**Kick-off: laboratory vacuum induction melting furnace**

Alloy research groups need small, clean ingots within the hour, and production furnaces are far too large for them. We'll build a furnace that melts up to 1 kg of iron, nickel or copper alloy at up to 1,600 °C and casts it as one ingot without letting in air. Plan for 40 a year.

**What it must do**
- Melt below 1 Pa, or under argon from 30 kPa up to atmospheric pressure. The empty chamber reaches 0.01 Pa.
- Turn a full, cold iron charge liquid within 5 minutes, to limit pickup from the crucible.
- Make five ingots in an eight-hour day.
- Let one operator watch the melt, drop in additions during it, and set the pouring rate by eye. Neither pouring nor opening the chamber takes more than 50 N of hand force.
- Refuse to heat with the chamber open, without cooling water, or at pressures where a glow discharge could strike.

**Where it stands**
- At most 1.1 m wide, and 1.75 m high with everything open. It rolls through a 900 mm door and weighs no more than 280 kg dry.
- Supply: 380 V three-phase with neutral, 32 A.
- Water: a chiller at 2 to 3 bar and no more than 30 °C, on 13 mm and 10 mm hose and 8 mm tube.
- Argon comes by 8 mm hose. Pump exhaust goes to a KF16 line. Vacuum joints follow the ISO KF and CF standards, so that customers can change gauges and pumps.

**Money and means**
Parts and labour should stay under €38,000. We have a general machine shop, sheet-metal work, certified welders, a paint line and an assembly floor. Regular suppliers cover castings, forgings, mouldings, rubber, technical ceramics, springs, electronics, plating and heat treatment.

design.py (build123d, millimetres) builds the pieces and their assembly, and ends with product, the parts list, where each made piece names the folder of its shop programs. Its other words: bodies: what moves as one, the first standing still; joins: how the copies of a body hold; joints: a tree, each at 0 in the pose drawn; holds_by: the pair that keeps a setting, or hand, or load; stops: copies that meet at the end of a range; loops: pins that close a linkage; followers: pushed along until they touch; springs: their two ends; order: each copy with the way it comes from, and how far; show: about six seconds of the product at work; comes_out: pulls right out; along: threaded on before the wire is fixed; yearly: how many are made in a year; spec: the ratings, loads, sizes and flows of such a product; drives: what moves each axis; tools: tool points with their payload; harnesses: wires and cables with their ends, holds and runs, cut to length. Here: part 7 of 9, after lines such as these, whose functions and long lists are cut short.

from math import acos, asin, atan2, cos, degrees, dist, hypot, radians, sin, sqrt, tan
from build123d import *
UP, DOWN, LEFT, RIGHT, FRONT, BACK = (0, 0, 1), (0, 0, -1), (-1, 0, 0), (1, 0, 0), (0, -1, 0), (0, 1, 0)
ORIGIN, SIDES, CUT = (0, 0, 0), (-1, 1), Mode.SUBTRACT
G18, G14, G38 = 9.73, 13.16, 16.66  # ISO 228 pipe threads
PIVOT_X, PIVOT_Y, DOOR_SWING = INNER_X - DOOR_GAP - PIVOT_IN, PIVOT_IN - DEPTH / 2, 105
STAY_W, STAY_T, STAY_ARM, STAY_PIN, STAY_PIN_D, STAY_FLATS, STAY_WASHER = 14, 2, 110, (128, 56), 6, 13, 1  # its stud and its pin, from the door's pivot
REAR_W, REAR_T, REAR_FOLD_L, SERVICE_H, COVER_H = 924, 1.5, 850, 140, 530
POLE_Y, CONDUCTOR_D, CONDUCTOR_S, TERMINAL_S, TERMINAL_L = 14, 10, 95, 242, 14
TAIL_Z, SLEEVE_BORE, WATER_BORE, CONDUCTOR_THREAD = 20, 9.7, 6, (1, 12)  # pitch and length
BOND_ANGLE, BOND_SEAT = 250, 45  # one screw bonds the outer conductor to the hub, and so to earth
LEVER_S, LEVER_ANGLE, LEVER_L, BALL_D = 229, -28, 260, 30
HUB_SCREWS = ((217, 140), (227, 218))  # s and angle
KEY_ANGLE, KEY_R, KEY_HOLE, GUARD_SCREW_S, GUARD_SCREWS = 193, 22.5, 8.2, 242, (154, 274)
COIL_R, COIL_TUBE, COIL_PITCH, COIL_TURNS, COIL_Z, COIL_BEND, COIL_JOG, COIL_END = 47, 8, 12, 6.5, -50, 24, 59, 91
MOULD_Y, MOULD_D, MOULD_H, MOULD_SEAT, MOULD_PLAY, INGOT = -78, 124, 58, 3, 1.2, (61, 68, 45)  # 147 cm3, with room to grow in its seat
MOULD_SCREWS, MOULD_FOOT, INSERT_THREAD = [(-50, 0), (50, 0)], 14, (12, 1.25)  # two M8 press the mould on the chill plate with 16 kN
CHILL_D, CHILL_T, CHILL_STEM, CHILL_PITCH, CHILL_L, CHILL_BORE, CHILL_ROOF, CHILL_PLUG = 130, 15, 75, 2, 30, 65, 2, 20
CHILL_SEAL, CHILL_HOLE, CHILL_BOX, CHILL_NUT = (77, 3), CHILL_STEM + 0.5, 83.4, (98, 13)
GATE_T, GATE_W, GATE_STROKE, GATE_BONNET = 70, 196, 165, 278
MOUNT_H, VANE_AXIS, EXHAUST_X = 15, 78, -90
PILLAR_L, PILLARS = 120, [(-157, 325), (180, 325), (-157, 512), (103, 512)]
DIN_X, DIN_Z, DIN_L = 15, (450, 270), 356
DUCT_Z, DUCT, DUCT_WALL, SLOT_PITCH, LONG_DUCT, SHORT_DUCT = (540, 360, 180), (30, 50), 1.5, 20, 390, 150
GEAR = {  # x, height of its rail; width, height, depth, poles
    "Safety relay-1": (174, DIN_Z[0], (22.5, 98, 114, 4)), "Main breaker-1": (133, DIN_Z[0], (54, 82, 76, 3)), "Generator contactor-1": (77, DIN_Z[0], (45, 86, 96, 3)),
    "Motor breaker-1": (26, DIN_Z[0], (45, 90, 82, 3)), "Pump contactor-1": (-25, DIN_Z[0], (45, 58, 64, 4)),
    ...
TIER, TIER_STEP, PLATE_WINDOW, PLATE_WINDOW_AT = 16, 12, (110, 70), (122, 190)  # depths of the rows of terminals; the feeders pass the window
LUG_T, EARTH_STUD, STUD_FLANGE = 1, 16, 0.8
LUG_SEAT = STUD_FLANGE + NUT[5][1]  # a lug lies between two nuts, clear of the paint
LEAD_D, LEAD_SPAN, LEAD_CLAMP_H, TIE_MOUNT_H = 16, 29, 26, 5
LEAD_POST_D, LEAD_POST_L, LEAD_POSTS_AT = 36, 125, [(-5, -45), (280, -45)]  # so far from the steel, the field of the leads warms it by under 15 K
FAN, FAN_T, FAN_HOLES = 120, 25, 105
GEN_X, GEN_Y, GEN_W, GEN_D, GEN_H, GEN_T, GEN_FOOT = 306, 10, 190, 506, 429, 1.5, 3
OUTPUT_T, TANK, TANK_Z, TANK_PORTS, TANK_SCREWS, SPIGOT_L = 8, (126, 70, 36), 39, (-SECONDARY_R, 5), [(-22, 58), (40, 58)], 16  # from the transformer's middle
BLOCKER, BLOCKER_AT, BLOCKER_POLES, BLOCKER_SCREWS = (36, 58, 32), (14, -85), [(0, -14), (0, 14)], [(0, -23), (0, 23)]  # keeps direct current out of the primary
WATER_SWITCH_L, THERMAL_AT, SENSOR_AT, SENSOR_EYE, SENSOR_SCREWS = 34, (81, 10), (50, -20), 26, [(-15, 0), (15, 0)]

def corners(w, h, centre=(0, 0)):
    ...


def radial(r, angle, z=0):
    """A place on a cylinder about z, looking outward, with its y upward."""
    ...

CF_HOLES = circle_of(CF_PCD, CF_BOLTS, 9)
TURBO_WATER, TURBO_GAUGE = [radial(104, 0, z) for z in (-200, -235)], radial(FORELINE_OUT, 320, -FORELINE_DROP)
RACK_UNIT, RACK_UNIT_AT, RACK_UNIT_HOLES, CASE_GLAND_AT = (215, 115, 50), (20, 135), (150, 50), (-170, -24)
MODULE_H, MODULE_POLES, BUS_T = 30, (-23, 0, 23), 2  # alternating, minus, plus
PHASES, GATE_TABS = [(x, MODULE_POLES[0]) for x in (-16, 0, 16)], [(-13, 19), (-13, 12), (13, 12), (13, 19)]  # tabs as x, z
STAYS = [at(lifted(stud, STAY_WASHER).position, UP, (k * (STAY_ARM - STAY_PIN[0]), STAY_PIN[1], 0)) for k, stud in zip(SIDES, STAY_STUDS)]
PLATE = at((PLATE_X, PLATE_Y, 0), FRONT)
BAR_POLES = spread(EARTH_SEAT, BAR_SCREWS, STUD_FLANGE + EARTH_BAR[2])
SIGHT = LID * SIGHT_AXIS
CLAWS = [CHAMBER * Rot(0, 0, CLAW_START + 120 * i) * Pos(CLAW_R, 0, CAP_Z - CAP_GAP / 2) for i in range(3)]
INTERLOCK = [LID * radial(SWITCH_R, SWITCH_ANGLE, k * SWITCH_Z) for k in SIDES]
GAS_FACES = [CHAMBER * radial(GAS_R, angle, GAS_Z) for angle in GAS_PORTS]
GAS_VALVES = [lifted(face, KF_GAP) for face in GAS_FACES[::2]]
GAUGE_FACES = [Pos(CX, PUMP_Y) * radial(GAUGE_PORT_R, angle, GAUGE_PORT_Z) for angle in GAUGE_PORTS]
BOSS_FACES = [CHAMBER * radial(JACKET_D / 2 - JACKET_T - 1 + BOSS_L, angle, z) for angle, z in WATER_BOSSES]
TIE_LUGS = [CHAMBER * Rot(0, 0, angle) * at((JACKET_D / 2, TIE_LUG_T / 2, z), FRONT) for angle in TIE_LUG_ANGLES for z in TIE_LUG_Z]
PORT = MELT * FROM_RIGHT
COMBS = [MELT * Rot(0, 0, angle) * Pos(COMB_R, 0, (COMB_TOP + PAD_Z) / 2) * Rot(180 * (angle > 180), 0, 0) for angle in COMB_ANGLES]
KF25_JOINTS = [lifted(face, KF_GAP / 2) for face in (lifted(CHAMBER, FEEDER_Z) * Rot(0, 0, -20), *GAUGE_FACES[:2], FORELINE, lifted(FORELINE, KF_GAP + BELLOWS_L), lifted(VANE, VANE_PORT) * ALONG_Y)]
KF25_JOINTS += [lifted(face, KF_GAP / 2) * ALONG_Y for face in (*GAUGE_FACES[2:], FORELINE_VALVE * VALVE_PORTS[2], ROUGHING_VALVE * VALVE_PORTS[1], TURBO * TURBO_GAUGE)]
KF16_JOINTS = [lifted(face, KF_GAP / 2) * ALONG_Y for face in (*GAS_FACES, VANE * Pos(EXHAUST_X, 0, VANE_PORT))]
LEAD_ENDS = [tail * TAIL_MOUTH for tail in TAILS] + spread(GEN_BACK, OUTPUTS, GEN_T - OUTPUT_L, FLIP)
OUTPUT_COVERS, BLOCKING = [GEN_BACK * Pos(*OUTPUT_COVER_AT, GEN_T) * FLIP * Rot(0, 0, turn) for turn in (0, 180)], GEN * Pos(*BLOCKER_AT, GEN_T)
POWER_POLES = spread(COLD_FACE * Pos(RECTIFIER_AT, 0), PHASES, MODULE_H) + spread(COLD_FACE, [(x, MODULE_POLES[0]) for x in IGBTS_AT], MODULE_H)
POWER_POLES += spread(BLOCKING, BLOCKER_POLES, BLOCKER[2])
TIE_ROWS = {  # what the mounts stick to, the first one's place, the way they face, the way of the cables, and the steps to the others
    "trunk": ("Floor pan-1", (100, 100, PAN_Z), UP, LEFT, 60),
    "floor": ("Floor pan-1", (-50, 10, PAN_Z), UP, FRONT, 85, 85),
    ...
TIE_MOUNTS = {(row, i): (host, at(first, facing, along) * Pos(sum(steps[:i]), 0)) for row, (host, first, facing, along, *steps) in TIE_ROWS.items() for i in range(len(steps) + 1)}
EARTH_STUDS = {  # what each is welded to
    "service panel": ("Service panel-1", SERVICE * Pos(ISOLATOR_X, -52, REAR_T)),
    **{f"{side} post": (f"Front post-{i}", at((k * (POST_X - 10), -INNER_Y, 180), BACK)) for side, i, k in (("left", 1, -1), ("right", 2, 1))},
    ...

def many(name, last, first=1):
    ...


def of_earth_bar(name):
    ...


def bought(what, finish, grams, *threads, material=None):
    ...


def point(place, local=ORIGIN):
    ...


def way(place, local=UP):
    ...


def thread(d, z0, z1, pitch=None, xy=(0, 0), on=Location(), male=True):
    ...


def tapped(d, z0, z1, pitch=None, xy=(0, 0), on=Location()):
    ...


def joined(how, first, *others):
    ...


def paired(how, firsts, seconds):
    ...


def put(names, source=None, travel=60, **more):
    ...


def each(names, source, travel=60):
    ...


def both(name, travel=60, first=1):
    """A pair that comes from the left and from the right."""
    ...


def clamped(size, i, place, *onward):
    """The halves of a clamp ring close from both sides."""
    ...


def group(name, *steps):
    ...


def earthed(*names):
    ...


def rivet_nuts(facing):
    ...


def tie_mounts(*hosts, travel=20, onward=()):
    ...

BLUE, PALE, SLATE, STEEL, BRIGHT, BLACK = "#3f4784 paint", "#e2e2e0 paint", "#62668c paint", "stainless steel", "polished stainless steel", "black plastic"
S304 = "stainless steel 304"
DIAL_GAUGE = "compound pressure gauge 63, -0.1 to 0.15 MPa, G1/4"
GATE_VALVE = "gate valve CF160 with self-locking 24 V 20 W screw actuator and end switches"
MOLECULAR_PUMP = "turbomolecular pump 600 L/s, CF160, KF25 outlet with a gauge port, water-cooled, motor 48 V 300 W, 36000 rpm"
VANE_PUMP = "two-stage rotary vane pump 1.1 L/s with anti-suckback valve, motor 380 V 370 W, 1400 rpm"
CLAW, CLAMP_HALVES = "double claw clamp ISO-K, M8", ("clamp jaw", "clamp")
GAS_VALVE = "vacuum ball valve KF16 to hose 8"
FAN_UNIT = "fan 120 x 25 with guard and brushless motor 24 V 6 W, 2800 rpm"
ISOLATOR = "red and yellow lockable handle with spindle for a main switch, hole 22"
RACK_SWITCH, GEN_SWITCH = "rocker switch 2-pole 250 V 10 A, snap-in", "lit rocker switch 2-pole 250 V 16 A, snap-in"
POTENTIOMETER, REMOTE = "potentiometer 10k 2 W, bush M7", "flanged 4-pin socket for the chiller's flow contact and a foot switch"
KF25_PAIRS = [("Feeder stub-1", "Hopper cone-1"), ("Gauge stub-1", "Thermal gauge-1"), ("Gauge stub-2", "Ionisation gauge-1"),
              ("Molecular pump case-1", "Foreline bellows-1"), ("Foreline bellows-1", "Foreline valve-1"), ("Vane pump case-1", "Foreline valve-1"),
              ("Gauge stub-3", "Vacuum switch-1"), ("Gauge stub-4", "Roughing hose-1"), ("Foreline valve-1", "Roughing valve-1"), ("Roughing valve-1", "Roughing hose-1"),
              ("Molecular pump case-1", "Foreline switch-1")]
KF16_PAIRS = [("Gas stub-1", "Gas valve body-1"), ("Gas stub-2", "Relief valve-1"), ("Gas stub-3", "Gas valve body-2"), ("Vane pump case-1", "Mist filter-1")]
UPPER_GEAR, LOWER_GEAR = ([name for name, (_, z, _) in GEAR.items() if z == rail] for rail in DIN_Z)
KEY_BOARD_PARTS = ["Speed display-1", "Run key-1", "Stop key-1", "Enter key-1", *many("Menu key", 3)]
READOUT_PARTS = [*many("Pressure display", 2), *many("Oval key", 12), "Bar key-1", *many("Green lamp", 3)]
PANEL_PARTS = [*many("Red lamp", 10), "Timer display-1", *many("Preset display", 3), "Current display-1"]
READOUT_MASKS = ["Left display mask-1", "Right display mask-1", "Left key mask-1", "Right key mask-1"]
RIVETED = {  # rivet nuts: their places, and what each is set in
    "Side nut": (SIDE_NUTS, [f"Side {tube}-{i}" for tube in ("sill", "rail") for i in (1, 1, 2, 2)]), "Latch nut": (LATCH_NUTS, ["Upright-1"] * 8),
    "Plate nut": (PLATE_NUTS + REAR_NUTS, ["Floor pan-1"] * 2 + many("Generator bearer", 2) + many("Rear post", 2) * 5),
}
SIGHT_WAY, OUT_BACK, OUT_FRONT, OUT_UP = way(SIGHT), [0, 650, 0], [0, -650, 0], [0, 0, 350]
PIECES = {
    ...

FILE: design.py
    "Filler seal": bought("self-centring bonded washer M20, stainless with an FKM lip", STEEL, 4, material=S304),
    "Dial face": bought(DIAL_GAUGE, "#b4c0d2 paint", 5),
    "Dial hand": bought(DIAL_GAUGE, "black paint", 0.3),
    "Dial glass": bought(DIAL_GAUGE, "clear", 8),
    "Ball knob": bought("ball knob DIN 319, 30, M8", BLACK, 20, tapped(8, 2 - BALL_D / 2, 3)),
    "Coil union": bought("female connector M10 x 1 with copper washer, to compression 8", "brass", 40,
                         tapped(CONDUCTOR_D, CONDUCTOR_S - COIL_END, CONDUCTOR_S - COIL_END + CONDUCTOR_THREAD[1] - 2, CONDUCTOR_THREAD[0])),
    "Chill nut": bought("ring nut KM15, M75 x 2", "steel", 290, tapped(CHILL_STEM, 0, CHILL_NUT[1], CHILL_PITCH)),
    "Chill insert": bought("key-locked thread insert M8 in M12 x 1.25, 12 long", STEEL, 6, thread(INSERT_THREAD[0], 0, CHILL_T - MOULD_SEAT, INSERT_THREAD[1]), tapped(8, 0, CHILL_T - MOULD_SEAT), material=S304),
    "Mould screw": bought("vented socket screw M8 x 25, silver-plated against galling", STEEL, 14, thread(8, 0, -25), material=S304),
    "Gate valve body": bought(GATE_VALVE, STEEL, 16500, *[tapped(8, k * GATE_T / 2, k * (GATE_T / 2 - 15), xy=xy) for k in SIDES for xy in CF_HOLES]),
    "Gate": bought(GATE_VALVE, STEEL, 2000),
    "Copper gasket": bought("copper gasket CF160", "copper", 85, material="copper OFHC"),
    "Molecular pump case": bought(MOLECULAR_PUMP, "aluminium", 14000, *[tapped(G18, 0, -9, on=port) for port in TURBO_WATER]),
    "Molecular pump rotor": bought(MOLECULAR_PUMP, "aluminium", 1800),
    "Foreline bellows": bought("formed bellows KF25 x 75", STEEL, 90, material=S304),
    "Foreline valve": bought("solenoid angle valve KF25 with a side port on the pump's side, normally shut, 24 V 12 W", "aluminium", 1250),
    "Roughing valve": bought("solenoid angle valve KF25, normally shut, opens against 1 bar, 24 V 12 W", "aluminium", 1200),
    "Roughing hose": {**bought("corrugated stainless vacuum hose KF25 x 850", STEEL, 380, material=S304), "flexible": True},
    "Inlet mesh": bought("splinter screen for a DN160 pump inlet, mesh 0.8", STEEL, 45, material=S304),
    "Vacuum switch": bought("Pirani and piezo vacuum switch KF25, 24 V: an output under 10 Pa, and a relay that is open from 1 Pa to 20 kPa", STEEL, 130),
    "Foreline switch": bought("Pirani vacuum switch KF25, set to 200 Pa, 24 V", STEEL, 130),
    "Vane pump case": bought(VANE_PUMP, "#8d949c paint", 18200, material="cast iron"),
    "Vane pump rotor": bought(VANE_PUMP, "steel", 800),
    "Pump mount": bought("rubber mount 25 x 15, M6 stud and socket", "black rubber", 22, thread(6, 0, -12), tapped(6, MOUNT_H, MOUNT_H - 8)),
    "Mist filter": bought("oil mist filter KF16 to hose 12", "aluminium", 350),
    "Thermal gauge": bought("Pirani gauge head KF25", STEEL, 120),
    "Ionisation gauge": bought("metal ionisation gauge head KF25", STEEL, 260),
    "Gas valve body": bought(GAS_VALVE, STEEL, 170),
    "Gas valve plug": bought(GAS_VALVE, BLACK, 35),
    "Relief valve": bought("spring relief valve KF16, 0.3 bar", STEEL, 120),
    "Hose tail": bought("hose tail 13, G3/8", "brass", 45, thread(G38, 0, -10)),
    "Gallery plug": bought("screw plug G1/4", "brass", 20, thread(G14, 0, -9)),
    "Flow switch": bought("thermal flow switch G1/4, 24 V", STEEL, 110, thread(G14, 0, -9)),
    "Exhaust port": bought("bulkhead KF16 to hose 12", STEEL, 95, thread(20, 0, -12, 1.5)),
    **{name: bought("lock nut M20 x 1.5", "nickel", 12, tapped(20, 0, 6, 1.5)) for name in ("Exhaust nut", "Ion socket nut")},
    "Isolator body": bought("main cam switch 4-pole 400 V 40 A with earth terminal", "grey plastic", 200, tapped(22, 0, 12, 1)),
    "Isolator front": bought(ISOLATOR, "yellow plastic", 30, thread(22, -REAR_T, -REAR_T - 10, 1)),
    "Isolator handle": bought(ISOLATOR, "red plastic", 25),
    "Cable gland": bought("cable gland M25 x 1.5", BLACK, 20, thread(25, 0, -10, 1.5)),
    "Cable gland nut": bought("lock nut M25 x 1.5", BLACK, 4, tapped(25, 0, 6, 1.5)),
    "Fan frame": bought(FAN_UNIT, BLACK, 120, *[tapped(4, 0, FAN_T, xy=xy) for xy in corners(FAN_HOLES, FAN_HOLES)]),
    "Fan wheel": bought(FAN_UNIT, BLACK, 60),
    "DIN rail": bought(f"DIN rail 35 x 7.5 x {DIN_L}", "zinc steel", 125),
    "End stop": bought("screw end stop 6 for DIN rail 35", "grey plastic", 8, material="PA6"),
    "Duct": bought(f"slotted wiring duct 30 x 50 x {LONG_DUCT}", "grey plastic", 80, material="PVC"),
    "Duct cover": bought(f"snap-on duct cover 30 x {LONG_DUCT}", "grey plastic", 25, material="PVC"),
    "Short duct": bought(f"slotted wiring duct 30 x 50 x {SHORT_DUCT}", "grey plastic", 35, material="PVC"),
    "Short duct cover": bought(f"snap-on duct cover 30 x {SHORT_DUCT}", "grey plastic", 10, material="PVC"),
    "Window grommet": bought("grommet strip for 2 mm sheet, 340 long", "black rubber", 9, material="rubber EPDM"),
    "Earth stud": bought(f"weld stud M5 x {EARTH_STUD}, coppered", "copper", 2.2, thread(5, STUD_FLANGE, EARTH_STUD), material="mild steel S235"),
    "Tie mount": bought("self-adhesive cable tie mount 19 x 19", "white plastic", 0.8, material="ABS"),
    "Lead clamp": bought("twin hose clamp DIN 3015-3 for 2 x 16", "green plastic", 25, material="PP"),
    "Lead clamp bolt": bought("polyamide hexagon bolt M8 x 40", "white plastic", 3, thread(8, 0, -40), material="PA6-GF30"),
    "Seal plate screw": bought("polyamide socket screw M4 x 16", "white plastic", 0.4, thread(4, 0, -16), material="PA6-GF30"),
    "Output cover screw": bought("polyamide socket screw M5 x 40", "white plastic", 1.3, thread(5, 0, -40), material="PA6-GF30"),
    "Lead post": bought(f"stand-off insulator {LEAD_POST_D} x {LEAD_POST_L}, M8 at both ends", "brown plastic", 230, tapped(8, 0, 16), tapped(8, LEAD_POST_L, LEAD_POST_L - 16), material="BMC"),
    "Lead end": bought("brazed and swaged copper end of a water-cooled lead, with compression union for tube 10", "copper", 75),
    "Plate shim": bought("shim washer 12 x 4.3, 0.5 to 3.5 thick", "zinc steel", 1.5, material="mild steel S235"),
    "Pillar": bought(f"hexagon spacer M4 x {PILLAR_L}, male and female", "zinc steel", 38, thread(4, 0, -6), tapped(4, PILLAR_L, PILLAR_L - 13), material="mild steel S235"),
    "Tail sleeve": bought("silicone insulating sleeve 16 x 10", "black rubber", 8, material="silicone"),
    "Terminal boot": bought("cold-shrink silicone sleeve for 12 to 25, 90 long, 1 kV", "black rubber", 14, material="silicone"),
    "Drive gland": bought("screening cable gland M16 x 1.5", "nickel", 25, thread(16, 0, -10, 1.5)),
    **{name: bought("lock nut M16 x 1.5", "nickel", 5, tapped(16, 0, 5, 1.5)) for name in ("Drive gland nut", "Pirani socket nut")},
    "Safety relay": bought("safety relay for two two-channel circuits, with monitored reset and contactor feedback, 24 V, outputs 4 A", "yellow plastic", 190),
    "Main breaker": bought("circuit breaker 3-pole 400 V C32", "white plastic", 340),
    "Generator contactor": bought("contactor 3-pole 400 V 32 A with mirror contact, coil 24 V", "grey plastic", 540),
    "Motor breaker": bought("motor breaker 400 V 1 to 1.6 A with a front auxiliary make contact", "grey plastic", 300),
    "Pump contactor": bought("contactor 4-pole 400 V 6 A, coil 24 V", "grey plastic", 220),
    "Control breaker": bought("circuit breaker 2-pole 230 V C6 with twin terminals", "white plastic", 220),
    "Control supply": bought("rail power supply 230 V to 24 V 120 W with twin outputs", "aluminium", 600),
    "Logic module": bought("programmable logic module 24 V, 8 inputs, 4 outputs 1 A with their own feed, reversing output 3 A with overload trip", "grey plastic", 190),
    "Control terminals": bought("row of 26 double-deck terminals 1.5 mm2 with jumpers and an earth foot on the minus", "grey plastic", 140),
    "Load terminals": bought("row of 10 twin terminals 2.5 mm2 with jumpers and earth feet", "grey plastic", 80),
    "Mains terminals": bought("row of 13 twin terminals 10 mm2 with jumpers and earth feet", "grey plastic", 240),
    "Generator terminals": bought("terminal block 5 x 10 mm2 with a 2 A fuse terminal on L1", "grey plastic", 110),
    "Mains inlet": bought("snap-in inlet IEC C14 with fuse 4 A, 250 V", BLACK, 14, material="PA6"),
    "Pirani socket": bought("panel socket M12, 4 pins, thread M16 x 1.5", "nickel", 16, thread(16, 0, -10, 1.5)),
    "Ion socket": bought("panel socket M17, 6 pins, 630 V, thread M20 x 1.5", "nickel", 28, thread(20, 0, -10, 1.5)),
    "Collector socket": bought("insulated panel socket BNC, thread M12 x 1", "nickel", 10, thread(12, 0, -10, 1)),
    "Collector socket nut": bought("panel nut M12 x 1", "nickel", 2, tapped(12, 0, 3, 1)),
    "Pump converter": bought("converter module for the molecular pump, 230 V to 48 V 600 Hz, 350 W", "aluminium", 1200, *[tapped(4, 0, 8, xy=xy) for xy in corners(*RACK_UNIT_HOLES)]),
    "Gauge supply": bought("supply module for gauge filament, grid and logic, 230 V 50 W", "aluminium", 1200, *[tapped(4, 0, 8, xy=xy) for xy in corners(*RACK_UNIT_HOLES)]),
    "Speed display": bought("backlit LCD 32 x 11, 5 V", "#dcec8c plastic", 5),

    **{f"{name} key": bought(f"key switch with {colour} cap 17 x 9", f"{colour} plastic", 1) for name, colour in (("Run", "green"), ("Stop", "red"), ("Enter", "blue"), ("Menu", "light grey"))},
    "Oval key": bought("key switch with oval cap 13 x 8", "grey plastic", 1),
    "Bar key": bought("key switch with bar cap 40 x 8", "grey plastic", 2),
    "Lit button": bought("momentary push button 16 with red ring light, 24 V", "#f6dcd8 plastic", 14, thread(16, 0, -14, 1)),
    "Lit button nut": bought("panel nut M16 x 1", "nickel", 3, tapped(16, 0, 3, 1)),
    "Rack switch frame": bought(RACK_SWITCH, BLACK, 12, material="PA6"),
    "Drive rocker": bought(RACK_SWITCH, "#c0242c plastic", 2),
    "Readout rocker": bought(RACK_SWITCH, BLACK, 2),
    "Generator switch frame": bought(GEN_SWITCH, BLACK, 12, material="PA6"),
    "Generator rocker": bought(GEN_SWITCH, "#c0242c plastic", 2),
    "Pressure display": bought("green LED display, 5 digits", "#0f4a2a plastic", 18),
    "Green lamp": bought("green 5 mm LED on a spacer", "green plastic", 0.4),
    "Red lamp": bought("red 5 mm LED on a spacer", "#f08a8a plastic", 0.4),
    "Timer display": bought("LED display, 2 digits of 14 mm", "#303030 plastic", 4),
    "Preset display": bought("LED display, 2 digits of 10 mm", "#303030 plastic", 3),
    "Current display": bought("backlit LCD 54 x 26, 5 V", "#98f0a8 plastic", 14),
    "Weld stud": bought("weld stud M3 x 8", "steel", 0.5, thread(3, 0.5, 8), material="mild steel S235"),
    "Outlet": bought("bulkhead push-in fitting 8, M14 x 1", "white plastic", 22, thread(14, 0, -20, 1)),
    "Outlet nut": bought("panel nut M14 x 1", "nickel", 3, tapped(14, 0, 4, 1)),
    "Potentiometer": bought(POTENTIOMETER, "zinc steel", 16, thread(7, -GEN_T, 5, 0.75)),
    "Potentiometer shaft": bought(POTENTIOMETER, "aluminium", 3),
    "Potentiometer nut": bought("panel nut M7 x 0.75", "nickel", 1, tapped(7, 0, 2, 0.75)),
    "Set knob": bought("skirted push-on knob 23 for shaft 6 with a flat", BLACK, 4, material="ABS"),
    "Start button": bought("push button 12, green, 24 V", "#3d6644 plastic", 6, thread(12, 0, -14, 0.75)),
    "Stop button": bought("push button 12, red, 24 V", "#9c4048 plastic", 6, thread(12, 0, -14, 0.75)),
    "Button nut": bought("panel nut M12 x 0.75", "nickel", 1, tapped(12, 0, 2.5, 0.75)),
    "Mode switch": bought("toggle switch, bush M6, 24 V", "chrome", 5, thread(6, -GEN_T, 6, 0.75)),
    "Mode switch nut": bought("knurled dress nut M6 x 0.75", "chrome", 2, tapped(6, 0, 2, 0.75)),
    "Remote socket": bought(REMOTE, BRIGHT, 35),
    "Socket insert": bought(REMOTE, "#3c4064 plastic", 3),
    "Water switch": bought("pressure switch G1/4 with leads, closes above 0.7 bar, 24 V", "brass", 40, thread(G14, 0, -8)),
    **{name: bought(what, "white plastic", 170, *[tapped(5, MODULE_H, MODULE_H - 10, xy=xy) for xy in more + [(0, y) for y in MODULE_POLES]])
       for name, what, more in (("Rectifier", "three-phase bridge rectifier module 1600 V 60 A", PHASES[::2]), ("IGBT module", "fast IGBT half-bridge module 1200 V 100 A", []))},
    "Thermal switch": bought("bimetal thermal switch, opens at 55 C, stud M4, 24 V", BLACK, 6, thread(4, 0, -6)),
    "Current sensor": bought("ferrite current sensor 200:1, 100 A, with leads", BLACK, 45, *[tapped(4, 0, 8, xy=xy) for xy in SENSOR_SCREWS]),
    "Link capacitor": bought("film capacitor 20 uF 800 V with discharge resistor", "yellow plastic", 150, *[tapped(5, 0, 10, xy=(0, y)) for y in MODULE_POLES[1:]]),
    "Blocking capacitor": bought("polypropylene film capacitor 10 uF 700 V, 45 A at 100 kHz, with an insulated base", "yellow plastic", 95,
                                 *[tapped(5, BLOCKER[2], BLOCKER[2] - 10, xy=xy) for xy in BLOCKER_POLES], *[tapped(4, 0, 8, xy=xy) for xy in BLOCKER_SCREWS]),
    "Resonant capacitor": bought("water-cooled resonant film capacitor 5 uF 800 V 900 A 600 kvar", "#c86428 plastic", 1300, *[tapped(4, 0, 8, xy=xy) for xy in TANK_SCREWS]),
    "Coil flow switch": bought("reed flow switch with a sprung flap in a plastic body with push-in 8 and leads, closes above 4 L/min in the marked direction only, 24 V", BLACK, 90),
    "Generator supply": bought("power supply 230 V to 24 V 50 W", "aluminium", 250),
    "Core half": bought("stack of two ferrite U cores 126 x 91 x 20", "dark grey ceramic", 1360, material="ferrite MnZn"),
    "Core pad": bought("self-adhesive silicone sheet 1, cut to fit", "grey rubber", 7, material="silicone"),
    "Bobbin pad": bought("self-adhesive silicone foam 5, cut to fit", "grey rubber", 1, material="foam"),
    "Tube gland": bought("compression gland M16 x 1.5 for tube 10", "brass", 25, thread(16, 0, -8, 1.5)),
}

JOINS = [
    # frame: MIG; pan and worktop are stitched from below
    *joined("weld", "Front sill-1", *many("Side sill", 2), *many("Floor bearer", 2), *many("Front post", 2), "Upright-1", "Gusset-1", "Gusset-3", "Floor pan-1"),
    *joined("weld", "Rear sill-1", *many("Side sill", 2), *many("Floor bearer", 2), *many("Rear post", 2), "Gusset-2", "Gusset-4", "Floor pan-1"),
    *paired("weld", many("Gusset", 4), ["Side sill-1"] * 2 + ["Side sill-2"] * 2),
    *paired("weld", many("Castor nut", 4), many("Gusset", 4)),
    *joined("weld", "Front rail-1", *many("Side rail", 2), *many("Chamber bearer", 2), *many("Generator bearer", 2), *many("Front post", 2), "Upright-1", "Worktop-1"),
    *joined("weld", "Rear rail-1", *many("Side rail", 2), *many("Chamber bearer", 2), *many("Generator bearer", 2), *many("Rear post", 2), "Worktop-1"),
    *joined("weld", "Upright-1", "Rack bar-1", "Button strip-1"),
    *joined("weld", "Front post-2", "Rack bar-2", "Button strip-1"),
    *joined("snap", "Worktop-1", *many("Grommet", 3)),
    *paired("weld", many("Pivot nut", 4), ["Left door-1"] * 2 + ["Right door-1"] * 2),
    *paired("press", many("Stay stud", 2), ["Left door-1", "Right door-1"]),
    *[join for name, (_, hosts) in RIVETED.items() for join in paired("stake", many(name, len(hosts)), hosts)],
    # chamber and lid: TIG, from the vacuum side
    *joined("weld", "Chamber floor-1", "Shell-1", "Jacket-1", "Pump neck-1"),
    *joined("weld", "Shell-1", *many("Baffle", 3), "Divider-1", "Top flange-1", "Window neck-1", "Port sleeve-1", *many("Gas stub", 3)),
    *joined("weld", "Jacket-1", "Top flange-1", "Window neck-1", "Port sleeve-1", *many("Gas stub", 3), *many("Water boss", 2), *many("Strut post", 2), *many("Tie lug", 4)),
    *joined("weld", "Pump neck-1", "Pump flange-1", *many("Gauge stub", 4)),
    ["Window flange-1", "Window neck-1", "weld"], ["Hinge fork-1", "Top flange-1", "weld"], *joined("weld", "Hopper barrel-1", "Hopper cone-1", "Hopper rim-1"),
    *joined("weld", "Lid-1", "Lid handle-1", "Hinge knuckle-1", "Dial stem-1", "Sight stub-1", "Feeder stub-1"),
    *joined("weld", "Splash screen-1", "Splash kerb-1", *many("Hood post", 3)), *joined("weld", "Splash hood-1", *many("Hood post", 3)),
    *joined("press", "Hinge knuckle-1", *many("Hinge bush", 2)), ["Lid seal-1", "Top flange-1", "snap"],
    ["Splash kerb-1", "Chamber floor-1", "rests"], ["Inlet mesh-1", "Molecular pump case-1", "rests"], ["Pouring cup-1", "Ingot mould-1", "rests"],
    ["Crucible felt-1", "Refractory jacket-1", "press"],
    *[[f"KF{size} {half}-{i}", flange, "clamp"] for size, pairs in ((16, KF16_PAIRS), (25, KF25_PAIRS), (40, [("Sight stub-1", "Sight body-1")]))
      for i, pair in enumerate(pairs, 1) for flange in pair for half in CLAMP_HALVES],
    *joined("glue", "Tilt hub-1", "Tilt lever-1", "Key screw-1", *many("Hub screw", 2)), ["Grip screw-1", "Shutter grip-1", "glue"],
    *paired("glue", many("Tie nut", 2) + many("Core nut", 2), many("Tie rod", 2) * 2), ["Feeder plug-1", "Feeder stem-1", "weld"],
    # copper: silver-brazed by torch
    *joined("solder", "Earthed terminal-1", "Lead tail-1", *many("Water stub", 2), *many("Terminal plug", 3, 2)),
    *joined("solder", "Terminal-1", "Conductor-2", "Lead tail-2", "Terminal plug-1"),
    ["Chill plug-1", "Chill plate-1", "solder"], ["Conductor-1", "Outer conductor-1", "solder"],
    ["Stop pin-1", "Gland-1", "press"],
    *paired("crimp", many("Lead end", 4) + many("Tube gland", 2), many("Lead tail", 2) + ["Secondary-1", "Resonant capacitor-1"] * 2),
    *joined("crimp", "Coil-1", *many("Coil union", 2)), ["Resonant capacitor-1", "Secondary-1", "crimp"],
    ["Tail sleeve-1", "Lead tail-2", "press"], ["Terminal boot-1", "Lead end-2", "press"],
    # switchgear and rack units
    *[[f"Tie mount-{i}", host, "glue"] for i, (host, _) in enumerate(TIE_MOUNTS.values(), 1)],
    *[[f"Earth stud-{i}", host, "weld"] for i, (host, _) in enumerate(EARTH_STUDS.values(), 1)], *joined("weld", "Rear post-2", *of_earth_bar("Earth stud")),
    *paired("snap", many("Duct cover", 2) + many("Short duct cover", 3), many("Duct", 2) + many("Short duct", 3)), ["Window grommet-1", "Switch plate-1", "snap"],
    *paired("snap", many("Mains inlet", 2), ["Drive case-1", "Readout case-1"]),
    *joined("snap", "DIN rail-1", *UPPER_GEAR, *many("End stop", 2)), *joined("snap", "DIN rail-2", *LOWER_GEAR, *many("End stop", 4, 3)),
    *joined("press", "Switch plate-1", *many("Rail nut", 18)), *joined("press", "Drive case-1", *many("Case nut", 4), *many("Standoff", 4)),
    *joined("press", "Readout case-1", *many("Case nut", 8, 5), *many("Standoff", 12, 5)),
    *joined("press", "Case lid-1", *many("Case nut", 12, 9)), *joined("press", "Case lid-2", *many("Case nut", 16, 13)),
    *joined("solder", "Key board-1", *KEY_BOARD_PARTS), *joined("solder", "Readout board-1", *READOUT_PARTS), *joined("solder", "Panel board-1", *PANEL_PARTS),
    ["Keypad mask-1", "Drive case-1", "glue"], *joined("glue", "Readout case-1", *READOUT_MASKS), ["Meter bezel-1", "Control plate-1", "glue"],
    *paired("snap", [*many("Rack switch frame", 2), "Generator switch frame-1"], ["Drive case-1", "Readout case-1", "Control plate-1"]),
    # generator: spot welds and weld studs
    *joined("weld", "Generator shell-1", "Generator front-1", "Generator rear-1", "Partition-1"),
    *joined("weld", "Generator front-1", *many("Weld stud", 8)),
    *joined("press", "Generator shell-1", *many("Tie nut", 2), *many("Case nut", 22, 17), *many("Generator nut", 2)),
    *joined("press", "Control plate-1", *many("Standoff", 16, 13), *many("Case nut", 25, 23)), *joined("press", "Partition-1", *many("Standoff", 20, 17), *many("Partition nut", 10)),
    *paired("press", many("Set knob", 2), many("Potentiometer shaft", 2)),
    *joined("glue", "Generator shell-1", *many("Generator foot", 2)),
    *joined("glue", "Bobbin-1", "Primary-1", *many("Bobbin cheek", 2), *many("Bobbin pad", 2)), *joined("glue", "Barrier tube-1", *many("Bobbin cheek", 2)),
    *paired("glue", many("Bobbin pad", 2) + many("Core pad", 2) + many("Field screen", 2), many("Core half", 2) + many("Core clamp", 2) + ["Partition-1", "Generator cover-1"]),
]

FRAME_STEPS = [
    put("Front sill-1"), *both("Side sill"), put(many("Floor bearer", 2), UP), put("Rear sill-1", BACK), put(many("Gusset", 4), DOWN), put(many("Castor nut", 4), UP),
    put([*many("Front post", 2), *many("Rear post", 2), "Upright-1"], UP), put("Floor pan-1", UP, 700),
    group("top frame", put("Front rail-1"), *both("Side rail"), put([*many("Chamber bearer", 2), *many("Generator bearer", 2)], UP), put("Rear rail-1", BACK)),
    put("@top frame", UP), put([*many("Rack bar", 2), "Button strip-1"], FRONT), put(of_earth_bar("Earth stud"), FRONT, 20),
    *earthed("left post", "right post", "left side post", "right side post", "rear post", "bearer"), put("Worktop-1", UP),
    *[rivet_nuts(facing) for facing in (UP, DOWN, LEFT, RIGHT, BACK)], put(many("Stay pin", 2), UP, 20), put(many("Stay pin nut", 2), DOWN),
    *[put([f"Castor {part}-{i}" for part in ("stem", "fork", "wheel")], DOWN) for i in range(1, 5)],
    *tie_mounts("Floor pan-1", "Upright-1", "Button strip-1", "Chamber bearer-2"), *tie_mounts("Worktop-1", travel=60, onward=[OUT_BACK]),
    put("Earth bar-1", FRONT, 20), put([*of_earth_bar("Earth nut"), *many("Bar screw", 3)], FRONT, 20), put(many("Grommet", 3), UP),
    group("right side", put("Right side panel-1"), *earthed("right side"), put(["Emergency stop plate-1", "Reset button-1"], RIGHT), put(["Emergency stop body-1", "Emergency stop head-1"], RIGHT),
          put(many("Side button nut", 2), LEFT), *tie_mounts("Right side panel-1")),
    group("left side", put("Side panel-1"), *earthed("left side")), put("@left side", LEFT), put("@right side", RIGHT), put(many("Side shim", 2), RIGHT, 20), put(many("Side shim", 4, 3), LEFT, 20),
    *[put(many("Side screw", 2 * i, 2 * i - 1), path=[[0, 0, -z], [-x, 0, 0], OUT_BACK]) for i, (z, x) in enumerate(corners(40, 120), 1)],
]
CHAMBER_STEPS = [
    group("chamber", put("Chamber floor-1"), put("Shell-1", UP), put("Pump neck-1", DOWN), *[put(f"Gauge stub-{i}", way(face)) for i, face in enumerate(GAUGE_FACES, 1)], put("Pump flange-1", DOWN),
          put([*many("Baffle", 3), "Divider-1"], UP, 320), put("Jacket-1", UP, 320), put("Window neck-1", FRONT, 100), put("Port sleeve-1", RIGHT),
          *[put(f"Gas stub-{i}", way(face)) for i, face in enumerate(GAS_FACES, 1)], *[put(f"Water boss-{i}", way(face)) for i, face in enumerate(BOSS_FACES, 1)],
          *both("Strut post"), *[put(many("Tie lug", i + 2, i + 1), way(TIE_LUGS[i], RIGHT)) for i in (0, 2)], put("Top flange-1", UP), put("Window flange-1", FRONT), put("Hinge fork-1", BACK)),
    put("@chamber", UP, 200), put(many("Foot washer", 4), DOWN), put(many("Foot screw", 4), DOWN),
    group("chill plate", put("Chill plate-1"), put("Chill plug-1", DOWN), put(many("Chill insert", 2), UP)),
    put("Chill seal-1", UP, 340), put("@chill plate", UP, 380), put("Chill nut-1", path=[[0, 0, -60], OUT_FRONT]), put(many("Branch fitting", 8, 7), path=[[0, 0, -40], OUT_FRONT]),
    group("splash guard", put("Splash kerb-1"), put("Splash screen-1", UP), put(many("Hood post", 3), UP), put("Splash hood-1", UP)), put("@splash guard", UP, 340),
    *[put(f"Chamber earth {name}-1", path=[[0, 0, -50], OUT_FRONT]) for name in ("washer", "screw")],
    *[put(f"Jacket elbow-{i}", way(face)) for i, face in enumerate(BOSS_FACES, 1)],
    *[put(f"KF16 ring-{i}", way(face)) for i, face in enumerate(GAS_FACES, 1)], put("Relief valve-1", way(GAS_FACES[1])),
    *[put([f"Gas valve body-{i}", f"Gas valve plug-{i}"], way(valve)) for i, valve in enumerate(GAS_VALVES, 1)],
    *[step for i in (1, 2, 3) for step in clamped(16, i, KF16_JOINTS[i - 1], [0, 0, -90], way(GAS_FACES[i - 1], (0, 0, 200)))],
]
VACUUM_STEPS = [
    put("Copper gasket-1", DOWN), put(["Gate valve body-1", "Gate-1"], path=[[0, 0, -20], OUT_BACK]),
    put(many("Flange bolt", 10), path=[[0, 0, 36], OUT_BACK]), put(many("Flange bolt", 20, 11), path=[[0, 0, 36], OUT_FRONT]),
    *[step for i, face in enumerate(GAUGE_FACES[:2], 2) for step in (
        put(f"KF25 ring-{i}", way(face), 20), put(KF25_PAIRS[i - 1][1], path=[way(face, (0, 0, 8)), OUT_FRONT]), *clamped(25, i, KF25_JOINTS[i - 1], [0, -150, 0], [0, 0, -40], OUT_FRONT))],
    put("KF25 ring-7", RIGHT, 20), put("Vacuum switch-1", path=[[8, 0, 0], OUT_BACK]), *clamped(25, 7, KF25_JOINTS[6], [110, 0, 0], OUT_BACK),
    group("molecular pump", put(["Molecular pump case-1", "Molecular pump rotor-1"]), put("Inlet mesh-1", UP)),
    put("Copper gasket-2", DOWN), put("@molecular pump", path=[[0, 0, -20], OUT_BACK]),
    put(many("Flange bolt", 30, 21), path=[[0, 0, -36], OUT_BACK]), put(many("Flange bolt", 40, 31), path=[[0, 0, -36], OUT_FRONT]),
    put(many("Branch fitting", 10, 9), RIGHT, 20), put(many("Pump mount", 4), UP, 20), put(many("Mount nut", 4), DOWN),
    group("vane pump", put(["Vane pump case-1", "Vane pump rotor-1"]), *each(["KF16 ring-4", "Mist filter-1"], UP, 20), *clamped(16, 4, KF16_JOINTS[3]),
          *each(["KF25 ring-6", "Foreline valve-1"], UP, 20), *clamped(25, 6, KF25_JOINTS[5]), *each(["KF25 ring-5", "Foreline bellows-1"], BACK, 20), *clamped(25, 5, KF25_JOINTS[4])),
    put("KF25 ring-4", FRONT, 20), put("@vane pump", path=[[0, -8, 0], [0, 0, 10], [60, 0, 0], [0, 8, 0], [240, 0, 0], OUT_BACK]), *clamped(25, 4, KF25_JOINTS[3], [220, 0, 0], OUT_BACK),
    *[put(names[k::2], path=[[0, 0, 15], out]) for names in (many("Mount washer", 4), many("Foot screw", 8, 5)) for k, out in enumerate((OUT_FRONT, OUT_BACK))], *tie_mounts("Gate valve body-1"),
    put("KF25 ring-9", RIGHT, 20), put("Roughing valve-1", path=[[200, 0, 0], OUT_FRONT]), *clamped(25, 9, KF25_JOINTS[8], [30, 0, 120], OUT_FRONT),
    put("KF25 ring-8", LEFT, 20), put("KF25 ring-10", UP, 20), put("Roughing hose-1", path=[[-3, 0, 3], [0, -45, 0], [0, 0, -45], [45, -20, 0], OUT_FRONT]),
    *clamped(25, 8, KF25_JOINTS[7], [-25, 0, -5], [0, 0, -60], OUT_BACK), *clamped(25, 10, KF25_JOINTS[9], [0, 0, 20], [190, 0, 0], OUT_FRONT),
    put("KF25 ring-11", way(TURBO_GAUGE), 20), put("Foreline switch-1", path=[way(TURBO_GAUGE, (0, 0, 80)), OUT_BACK]), *clamped(25, 11, KF25_JOINTS[10], [0, 0, 70], [100, 0, 0], OUT_BACK),
]
TILT_STEPS = [
    put("Rotor-1", path=[[-140, 0, 0], [0, 0, 200]]), *each(["Rotor seal-1", "Seal spacer-1", "Rotor seal-2", "Gland-1"], RIGHT, 90), put([*many("Gland screw", 6), "Stop pin-1"], RIGHT),
    *each(["Detent spring-1", "Detent ball-1", "Thrust washer-1", "Tilt hub-1"], RIGHT), *[put(f"Hub screw-{i}", way(PORT * radial(0, angle))) for i, (_, angle) in enumerate(HUB_SCREWS, 1)],
    group("insulator", put("Insulator-1"), put("Insulator seal-1", in_place="opened"), put("Conductor seal-1", RIGHT)),
    group("outer conductor", put("Outer conductor-1"), put("Conductor-1", RIGHT, 160), put("Outer conductor seal-1", in_place="opened"), put("@insulator", RIGHT, 140),
          put("Seal plate-1", RIGHT), put(many("Seal plate screw", 2), RIGHT)),
    put("@outer conductor", RIGHT, 170), put("Key screw-1", way(PORT * radial(0, KEY_ANGLE))), put("Bond screw-1", way(PORT * radial(0, BOND_ANGLE))),
    group("earthed pole", put("Earthed terminal-1"), put("Lead tail-1", BACK), put([*many("Water stub", 2), "Terminal plug-3"], RIGHT), put("Terminal plug-2", UP), put("Terminal seal-1", LEFT)),
    group("live pole", put("Terminal-1"), put("Conductor-2", LEFT), put("Terminal plug-1", DOWN), put("Lead tail-2", BACK), put("Tail sleeve-1", along="Lead tail-2")),
    *each(["@live pole", "@earthed pole"], RIGHT, 220), put(many("Terminal screw", 2), RIGHT), put("Hub earth screw-1", BACK), put(many("Lead end", 2), way(LEAD_ENDS[0])), put("Terminal boot-1", way(LEAD_ENDS[1]), 90),
    put("Terminal guard-1", RIGHT, 80), *[put(f"Guard screw-{i}", way(PORT * radial(0, angle))) for i, angle in enumerate(GUARD_SCREWS, 1)],
    *each(["Tilt lever-1", "Ball knob-1"], way(PORT * radial(0, LEVER_ANGLE)), 30),
    put("Ingot mould-1", UP, 340), put(many("Mould screw", 2), UP, 340), put("Pouring cup-1", UP, 340),
    put("Cradle-1", path=[[-40, 0, 0], [0, 0, 220]]), put(many("Cradle screw", 4), LEFT, 30), put(many("Coil union", 2), LEFT, 30),
    group("coil", put("Coil-1"), put("Coil sleeve-1", along="Coil-1"), put("Lead comb-1", RIGHT), *[put(f"Side comb-{i}", way(COMBS[i], RIGHT)) for i in (1, 2)], put("Base pad-1", DOWN), put(many("Comb screw", 3), DOWN)),
    put("@coil", path=[[-30, 0, 0], [0, 0, 220]]), *[put(f"Pad screw-{i}", path=[[0, 0, 20], [0, 45 * k, 0], OUT_UP]) for i, k in enumerate(SIDES, 1)],
    put("Union tape-1", in_place="wound"),
    *each(["Refractory jacket-1", "Crucible bed-1", "Crucible felt-1", "Crucible-1", "Rim felt-1", "Retainer-1"], UP, 200), put(many("Comb screw", 6, 4), UP, 100),
]
LID_STEPS = [
    *each(["Window seal-1", "Window pane-1", "Pane cushion-1", "Window ring-1"], FRONT), put([*many("Window screw", 6), "Shutter washer-1", "Clamp knob-1"], FRONT),
    group("shutter", put("Shutter-1"), put("Shutter grip-1", FRONT), put("Grip screw-1", BACK)), *each(["@shutter", "Shutter spring-1", "Shutter pivot-1"], FRONT),
    put("Shutter nut-1", path=[[0, 8, 0], OUT_UP]),
    group("lid", put("Lid-1"), put(["Feeder stub-1", "Dial stem-1"], UP), put("Sight stub-1", SIGHT_WAY), put("Lid handle-1", FRONT), put("Hinge knuckle-1", BACK), *both("Hinge bush"), *both("Lid ball stud"),
          put(many("Shield spacer", 3), DOWN), put("Lid shield-1", DOWN), put(many("Shield screw", 3), DOWN)),
    put("Lid seal-1", UP), put("@lid", UP, 100), put("Hinge pin-1", LEFT, 90), put(many("Hinge clip", 2), BACK), *both("Foot ball stud"),
    *[put([f"Gas spring {part}-{i}" for part in ("end", "tube", "rod")], side, 14) for i, side in ((1, LEFT), (2, RIGHT))],
    put(["Lid knob-1", "Dial seal-1"], UP), put(["Dial case-1", "Dial face-1", "Dial hand-1", "Dial glass-1"], UP),
    *each(["KF40 ring-1", "Sight body-1"], SIGHT_WAY), *clamped(40, 1, SIGHT), *each(["Sight seal-1", "Sight pane-1", "Sight cushion-1", "Sight cap-1"], SIGHT_WAY),
    group("hopper", put("Hopper cone-1"), *each(["Hopper barrel-1", "Hopper rim-1"], UP)),
    *each(["KF25 ring-1", "@hopper"], UP), put("KF25 clamp jaw-1", way(KF25_JOINTS[0], BACK), turn={"at": point(KF25_JOINTS[0]), "axis": DOWN, "angle": 180}),
    put("KF25 clamp-1", way(KF25_JOINTS[0], BACK)), put("Hopper ring-1", UP),
    group("stem", put("Feeder stem-1"), put("Feeder plug-1", DOWN)),
    group("feeder cap", put("Hopper cap-1"), *each([*many("Stem seal", 2), "Stem gland-1"], UP), put("@stem", DOWN), put("Stem clip-1", LEFT), *each(["Feeder knob-1", "Filler seal-1", "Filler screw-1"], UP)),
    put("@feeder cap", UP, 130), *[put(f"Claw bolt-{i}", path=[[0, 0, -2], way(claw, (40, 0, 0)), [0, 0, 80]]) for i, claw in enumerate(CLAWS, 1)],
    put(many("Claw sleeve", 3), UP), put(many("Claw nut", 3), UP), put(["Lid switch-1", "Lid magnet-1"], way(INTERLOCK[0])), put(many("Interlock screw", 4), way(INTERLOCK[0])),
]
SERVICE_STEPS = [
    put(many("Lit button", 4, 3), FRONT), put(many("Lit button nut", 4, 3), path=[OUT_BACK]),
    group("switch plate", put("Switch plate-1"), put(many("Rail nut", 18), BACK), *earthed("switch plate"), put([*many("DIN rail", 2), *many("Duct", 2), "Short duct-1", "Window grommet-1"], FRONT), put(many("Short duct", 3, 2), FRONT), put(many("Rail screw", 14) + many("Pillar", 4), FRONT),
          put(UPPER_GEAR + LOWER_GEAR, FRONT), put(many("End stop", 4), FRONT), put([*many("Duct cover", 2), "Short duct cover-1"], FRONT), put(many("Short duct cover", 3, 2), FRONT), *tie_mounts("Switch plate-1")),
    put("@switch plate", BACK, 260), put(many("Plate screw", 2), UP, 20), put(many("Plate shim", 2), BACK, 30), put(many("Plate screw", 4, 3), DOWN, 20),
    group("service panel", put("Service panel-1"), *earthed("service panel", "hub"), *tie_mounts("Service panel-1"), put([*many("Manifold", 2), "Isolator body-1"], FRONT), put(["Fan frame-1", "Fan wheel-1"], FRONT), put(["Isolator front-1", "Isolator handle-1"], BACK),
          put(["Gallery plug-1", "Flow switch-1"], RIGHT, 70), put([*many("Unit screw", 16, 13), *many("Hose tail", 2), *many("Fan screw", 4), *many("Cable gland", 2), *many("Lead post", 2), "Exhaust port-1"], BACK),
          put([*many("Branch fitting", 6), *many("Cable gland nut", 2), "Exhaust nut-1"], FRONT), put(many("Lead post bolt", 2), FRONT),
          put(many("Lead clamp", 2), BACK), put(many("Lead clamp bolt", 2), BACK)),
    put("@service panel", BACK, 100), put(many("Rear screw", 4), BACK),
]


def rack_steps(i, case, panel, board, parts, unit, rocker, fronts, *buttons):
    four, posts = lambda name: many(name, 4 * i, 4 * i - 3), lambda name: many(name, 8 * i - 4, 4 * i - 3)
    return [
        group(f"rack board {i}", put(board), put(parts, FRONT)),
        group(f"rack lid {i}", put(f"Case lid-{i}"), put(many("Case nut", 4 * i + 8, 4 * i + 5), FRONT, 20)),
        group(f"rack unit {i}", put(case), put(four("Case nut"), BACK, 20), put(posts("Standoff"), FRONT), put(f"@rack board {i}", path=[[0, 20, 0], [0, 0, 120]]), put(posts("Board screw"), BACK, 20),
              put([f"Rack switch frame-{i}", rocker], FRONT), put(fronts, FRONT), *buttons, put(f"Mains inlet-{i}", BACK), *earthed(case.split()[0].lower()), *tie_mounts(case),
              put(unit, UP, 120), put(four("Unit screw"), DOWN), put(panel, FRONT), put(four("Case screw"), FRONT),
              put(f"@rack lid {i}", UP), put(four("Case lid screw"), BACK)),
        put(f"@rack unit {i}", FRONT, 260), put(many("Rack screw", 2 * i, 2 * i - 1), FRONT)]


RACK_STEPS = [
    *rack_steps(1, "Drive case-1", "Drive panel-1", "Key board-1", KEY_BOARD_PARTS, "Pump converter-1", "Drive rocker-1", ["Keypad mask-1", *many("Lit button", 2)], put(many("Lit button nut", 2), BACK, 40),
                put("Drive gland-1", BACK), put("Drive gland nut-1", path=[[0, -20, 0], OUT_UP])),
    *rack_steps(2, "Readout case-1", "Readout panel-1", "Readout board-1", READOUT_PARTS, "Gauge supply-1", "Readout rocker-1", READOUT_MASKS,
                put(["Pirani socket-1", "Ion socket-1", "Collector socket-1"], BACK), put(["Pirani socket nut-1", "Ion socket nut-1", "Collector socket nut-1"], path=[[0, -20, 0], OUT_UP])),
]
GENERATOR_STEPS = [
    group("panel board", put("Panel board-1"), put(PANEL_PARTS, FRONT)),
    group("DC link", put("Link capacitor-1"), put(many("Bus bar", 2), LEFT), put("Link capacitor-2", RIGHT), put(many("Bus screw", 10, 7), LEFT)),
    group("inverter", put("Cold plate-1"), put("Water switch-1", FRONT), put(many("Cold plate fitting", 2), UP), put(["Rectifier-1", *many("IGBT module", 2), "Thermal switch-1"], RIGHT), put(many("Module screw", 6), RIGHT),
          put("@DC link", RIGHT), put(many("Bus screw", 6), RIGHT, 80), *tie_mounts("Link capacitor-2")),
    group("transformer", put("Bobbin-1"), put("Bobbin cheek-1", DOWN), *each(["Primary-1", "Bobbin cheek-2", "Barrier tube-1", "Secondary-1", "Bobbin pad-2"], UP, 130),
          *each(["Bobbin pad-1", "Core half-1", "Core pad-1", "Core clamp-1"], DOWN, 80), *each(["Core half-2", "Core pad-2", "Core clamp-2"], UP, 80)),
    group("control plate", put("Control plate-1"), put(many("Standoff", 16, 13), FRONT), put(many("Case nut", 25, 23), BACK), *earthed("control plate"),
          put("@panel board", BACK), put([*many("Board screw", 16, 13), "Mode switch-1"], BACK),
          *[put([f"Potentiometer-{i}", f"Potentiometer shaft-{i}"], BACK) for i in (1, 2)], put([*many("Potentiometer nut", 2), "Mode switch nut-1", "Meter bezel-1", "Start button-1", "Stop button-1"], FRONT),
          put(many("Button nut", 2), BACK), put(many("Set knob", 2), FRONT), put(["Generator switch frame-1", "Generator rocker-1"], FRONT), put(["Remote socket-1", "Socket insert-1"], FRONT),
          put(many("Socket screw", 3), FRONT)),
    group("generator front", put("Generator front-1"), put(many("Weld stud", 8), BACK)),
    group("partition", put("Partition-1"), put([*many("Standoff", 20, 17), *many("Partition nut", 10)], LEFT), *earthed("generator", "partition")),
    group("generator cover", put("Generator cover-1"), *earthed("cover"), put("Field screen-2", LEFT)),
    group("generator", put("Generator shell-1"), put(many("Tie nut", 2), DOWN), put(many("Case nut", 22, 17), LEFT, 20), put(many("Generator nut", 2), UP, 20), *earthed("shell"),
          put("@partition", BACK, 480), put("@generator front", FRONT), put("Generator rear-1", BACK), put(many("Generator foot", 2), DOWN),
          *tie_mounts("Partition-1", travel=200), *tie_mounts("Generator shell-1"), put(["Field screen-1", "Generator terminals-1"], RIGHT, 200), put(many("Unit screw", 22, 21), RIGHT, 200),
          put("Outlet plate-1", path=[[0, 20, 0], [0, 0, 30], [200, 0, 0]]), put("@control plate", path=[[0, 36, 0], [0, 0, -30], [200, 0, 0]]),
          put(many("Stud nut", 4), path=[[0, 45, 0], [0, 0, -30], [200, 0, 0]]), put(many("Stud nut", 8, 5), path=[[0, 25, 0], [200, 0, 0]]),
          put(many("Outlet", 2), FRONT), put(many("Outlet nut", 2), BACK, 40), put("Output plate-1", path=[[0, -30, 0], [0, 0, 15], [200, 0, 0]]), put(many("Output screw", 4), BACK),
          put("Resonant capacitor-1", path=[[0, -60, 0], [200, 0, 0]]), put(many("Output screw", 6, 5), BACK),
          put("@transformer", path=[[0, -60, 0], [0, 0, 15], [200, 0, 0]]), put(many("Tie rod", 2), UP, 205), put(many("Core nut", 2), UP, 20), put(many("Tube gland", 2), BACK), put(many("Lead end", 4, 3), BACK),
          put("@inverter", RIGHT, 200), put(["Coil flow switch-1", "Generator supply-1", "Driver board-1"], RIGHT, 200),
          put(["Current sensor-1", "Blocking capacitor-1"], path=[[0, 0, 20], [200, 0, 0]]), put(many("Unit screw", 12, 9), DOWN), put(many("Pole screw", 7, 6), path=[[0, 0, 20], [200, 0, 0]]),
          put([*many("Cold plate screw", 4), *many("Unit screw", 20, 17), *many("Board screw", 20, 17)], RIGHT, 200),
          put(["Fan frame-2", "Fan wheel-2"], path=[[0, -20, 0], [200, 0, 0]]), put([*many("Fan screw", 8, 5), "Cable gland-3"], BACK), put("Cable gland nut-3", FRONT, 20), put(many("Pole screw", 5), RIGHT, 200),
          put("@generator cover", RIGHT), put(many("Case lid screw", 14, 9), RIGHT)),
    put(many("Generator spacer", 2), UP), put("@generator", UP), put(many("Foot washer", 6, 5), DOWN), put(many("Generator screw", 2), DOWN),
    *[put(f"Output cover-{i}", path=[[0, 5, 0], way(half, (40, 0, 0))]) for i, half in enumerate(OUTPUT_COVERS, 1)], put(many("Output cover screw", 4), BACK, 100),
]
DOOR_STEPS = [
    *both("Push latch", 20), *both("Door switch", 20), *[put(many("Latch screw", 8)[i::2], side, 30) for i, side in enumerate((LEFT, RIGHT))],
    put("Gear cover-1", path=[[0, -130, 0], [0, 0, -40], OUT_FRONT]), put(many("Plate screw", 8, 5), FRONT, 400), put(many("Door washer", 2), UP, 20),
    *[step for i, name, aside, past in ((1, "Left door", [], [[0, 0, 10], way(STAYS[0], (400, 0, 0))]), (3, "Right door", [[0, 100, 0], [-PIVOT_X, 0, 0]], [[0, 0, 220], [0, 80, 0], [-330, 0, 0]])) for step in (
        group(name.lower(), put(f"{name}-1"), put(f"Pivot nut-{i}", UP, 20), put(f"Pivot nut-{i + 1}", DOWN, 20), *earthed(name.lower()),
              put(f"Stay stud-{i // 2 + 1}", DOWN, 20), put(f"Stay washer-{i}", UP, 20)),
        put(f"@{name.lower()}", FRONT), *[put(f"{part}-{i + k}", path=[[0, 0, rise], *aside, OUT_BACK]) for k, rise in enumerate((220, -160)) for part in ("Pivot washer", "Door pivot")],
        put(f"Door stay-{i // 2 + 1}", path=[*past, OUT_BACK]),
        *[put(part, path=[[0, 0, 220], [(i - 2) * STAY_ARM, 0, 0], *aside, OUT_BACK]) for part in (f"Stay washer-{i + 1}", f"Stay nut-{i // 2 + 1}")])],
    group("rear cover", put("Rear cover-1"), *earthed("rear cover")), put("@rear cover", BACK), put(many("Rear screw", 10, 5), BACK),
]


# Supplies and what they feed; terminals of one net in a row are joined by its jumpers
#   380 V three-phase with N and PE, 27 A: 5 x 6 mm2 through the first gland to the isolator and the mains terminals
#     main breaker C32, generator contactor: 5 x 6 mm2 through the second and third gland to the generator's terminals, 24 A
#       6 mm2 to the rectifier; bus bars, 515 V under load, to the bridge; AWG8, 32 A at 35 kHz, through blocking capacitor and current sensor to the primary, 42 turns to 2
#       secondary, 22 V, in series with the resonant capacitor, two water-cooled leads and the coil: 4 uH and 33 milliohm with the melt, so 665 A and 14.7 kW
#       with less in the crucible the driver holds that current; the pole with the water stubs is earthed, and encloses the live one in the rotor
#       one stream of water passes rear stub, earthed lead, secondary, coil flow switch, capacitor, live lead, coil and front stub in turn: the capacitor has it before the coil warms it
#       fuse 2 A, rocker switch, generator supply, 24 V, 1 A: fan and driver board; from there gates, panel board, and thermal, water and coil flow switch in series
#     motor breaker, pump contactor: 4 x 1 mm2 to the vane pump, 1.1 A
#       the breaker's auxiliary contact lies before the contactor's coil, and tells the logic module RUNNING; a trip drops the contactor
#   230 V from the control breaker C6, 3 A: control supply; 3 x 0.75 mm2 to inlet, rocker switch and supply of each rack unit
#     the pump converter's line passes the fourth pole of the pump contactor, so the molecular pump is never driven without the vane pump
#   48 V, 600 Hz from the pump converter, 7 A: screened 4 x 1 mm2 to the molecular pump; 24 V and RS-485 to the key board
#   gauge supply, 2 A: screened 5 x 0.5 mm2 to the ionisation gauge, whose collector has a coax of its own; 24 V to the readout board, whose bridge feeds the thermal gauge
#   24 V from the control supply, 5 A, cores of 0.5 mm2
#     cabinet fan, flow switch, vacuum and foreline switch, logic module and safety relay
#     the safety relay's first output, SAFE, needs both contacts of the emergency stop and the reset; it feeds the logic module's outputs for pump contactor and both valves
#     its second, HEAT, holds the generator contactor, whose mirror contact it checks; it also needs both channels of the lid switch, and flow switch, door switches and vacuum switch in series
#       the vacuum switch's relay is open from 1 Pa to 20 kPa, where the coil's voltage could strike a glow
#     the strip's buttons are momentary, and the logic module forgets their commands when SAFE or the supply drops: a reset starts nothing, and the generator wakes stopped
#       left button: pump contactor, foreline valve and lamp on, or off; off too without RUNNING, or without FORE, 200 Pa behind the molecular pump, for 10 s (2 min at the start)
#       right button: with FORE and the gate at SHUT, the foreline valve shuts and the roughing valve opens; they change back while FORE is lost, and for good at LOW, 10 Pa
#       the gate opens only with LOW and FORE, so never against the air
#       pressed again, or without LOW, FORE or RUNNING, the gate shuts; its motor is cut at OPEN and at SHUT; the button's lamp is dark only when gate and roughing valve are shut
#     so an emergency stop cuts the generator and both pumps, and valves and gate shut to keep the air from the melt
#   earth: from the isolator's earth terminal to the earth bar on the frame, and on to service panel and switch plate; from the frame to chamber, doors, side panels and rear cover
#     6 mm2 from the service panel to the tilting hub and its earthed pole, and from the generator's terminals to its body; the switchgear's cover by its four steel pillars
#     from the rails' earth feet to both pumps, rack cases and generator; from the generator's body to its control plate and cover; rack panels and outlet plate by their bare screw seats
def cable_end(on, by, place, local=ORIGIN, out=UP, **more):
    return {"on": on, "by": by, "at": point(place, local), "out": way(place, out), **more}


def pin_end(on, by, place, pins, out=UP):
    """Single wire ends at the points given."""
    return cable_end(on, by, place, tuple(sum(v) / len(pins) for v in zip(*pins)), out, pins={str(i): point(place, pin) for i, pin in enumerate(pins, 1)})


def gear_end(name, side, *poles, tier=0):
    """Terminals on the upper (1) or lower (-1) side of a unit on the rails; poles beyond its last count on into the next tier."""
    x, z, (w, h, _, count) = GEAR[name]
    pins = [(x + w * (((i - 1) % count + 0.5) / count - 0.5), z + side * h / 2, TIER + TIER_STEP * (tier + (i - 1) // count)) for i in poles]
    return pin_end(name, "ferrule", PLATE, pins, (0, side, 0))


def earth_end(name, out):
    place = EARTH_STUDS[name][1]
    return {"on": f"Earth stud-{list(EARTH_STUDS).index(name) + 1}", "by": "ring M5", "at": point(place, (0, 0, LUG_SEAT)), "out": out, "row": way(place)}


def bar_end(i, out):
    return {"on": f"Bar screw-{i}", "by": "ring M5", "at": point(BAR_POLES[i - 1]), "out": out, "row": FRONT}


def pole_end(i, out=DOWN):
    return {"on": f"Pole screw-{i}", "by": "ring M5", "at": point(POWER_POLES[i - 1]), "out": out, "row": way(POWER_POLES[i - 1])}


def board_end(name, i):
    return {"board": f"{name} board-1", "ref": f"J{i}"}


def rocker_end(on, place):
    """L in and out, N in and out."""
    return pin_end(on, "spade 6.3", place, [(x, y, -29) for x, y in corners(10, 20)], DOWN)

def ties(**bundles):
    """Ties on the rows of mounts named, each round a bundle of that diameter; they are counted from 0."""
    return {f"{row} {k}": {"tie": f"Tie mount-{i}", "at": point(mount, (0, 0, TIE_MOUNT_H + bundles[row] / 2)), "along": way(mount, RIGHT)}
            for i, ((row, k), (_, mount)) in enumerate(TIE_MOUNTS.items(), 1) if row in bundles}


def tied(row, last=None):
    """The way along a row of ties, with a millimetre of slack between them."""
    return [f"{row} 0", *[item for k, step in enumerate(TIE_ROWS[row][4:][:last], 1) for item in (step + 1, f"{row} {k}")]]
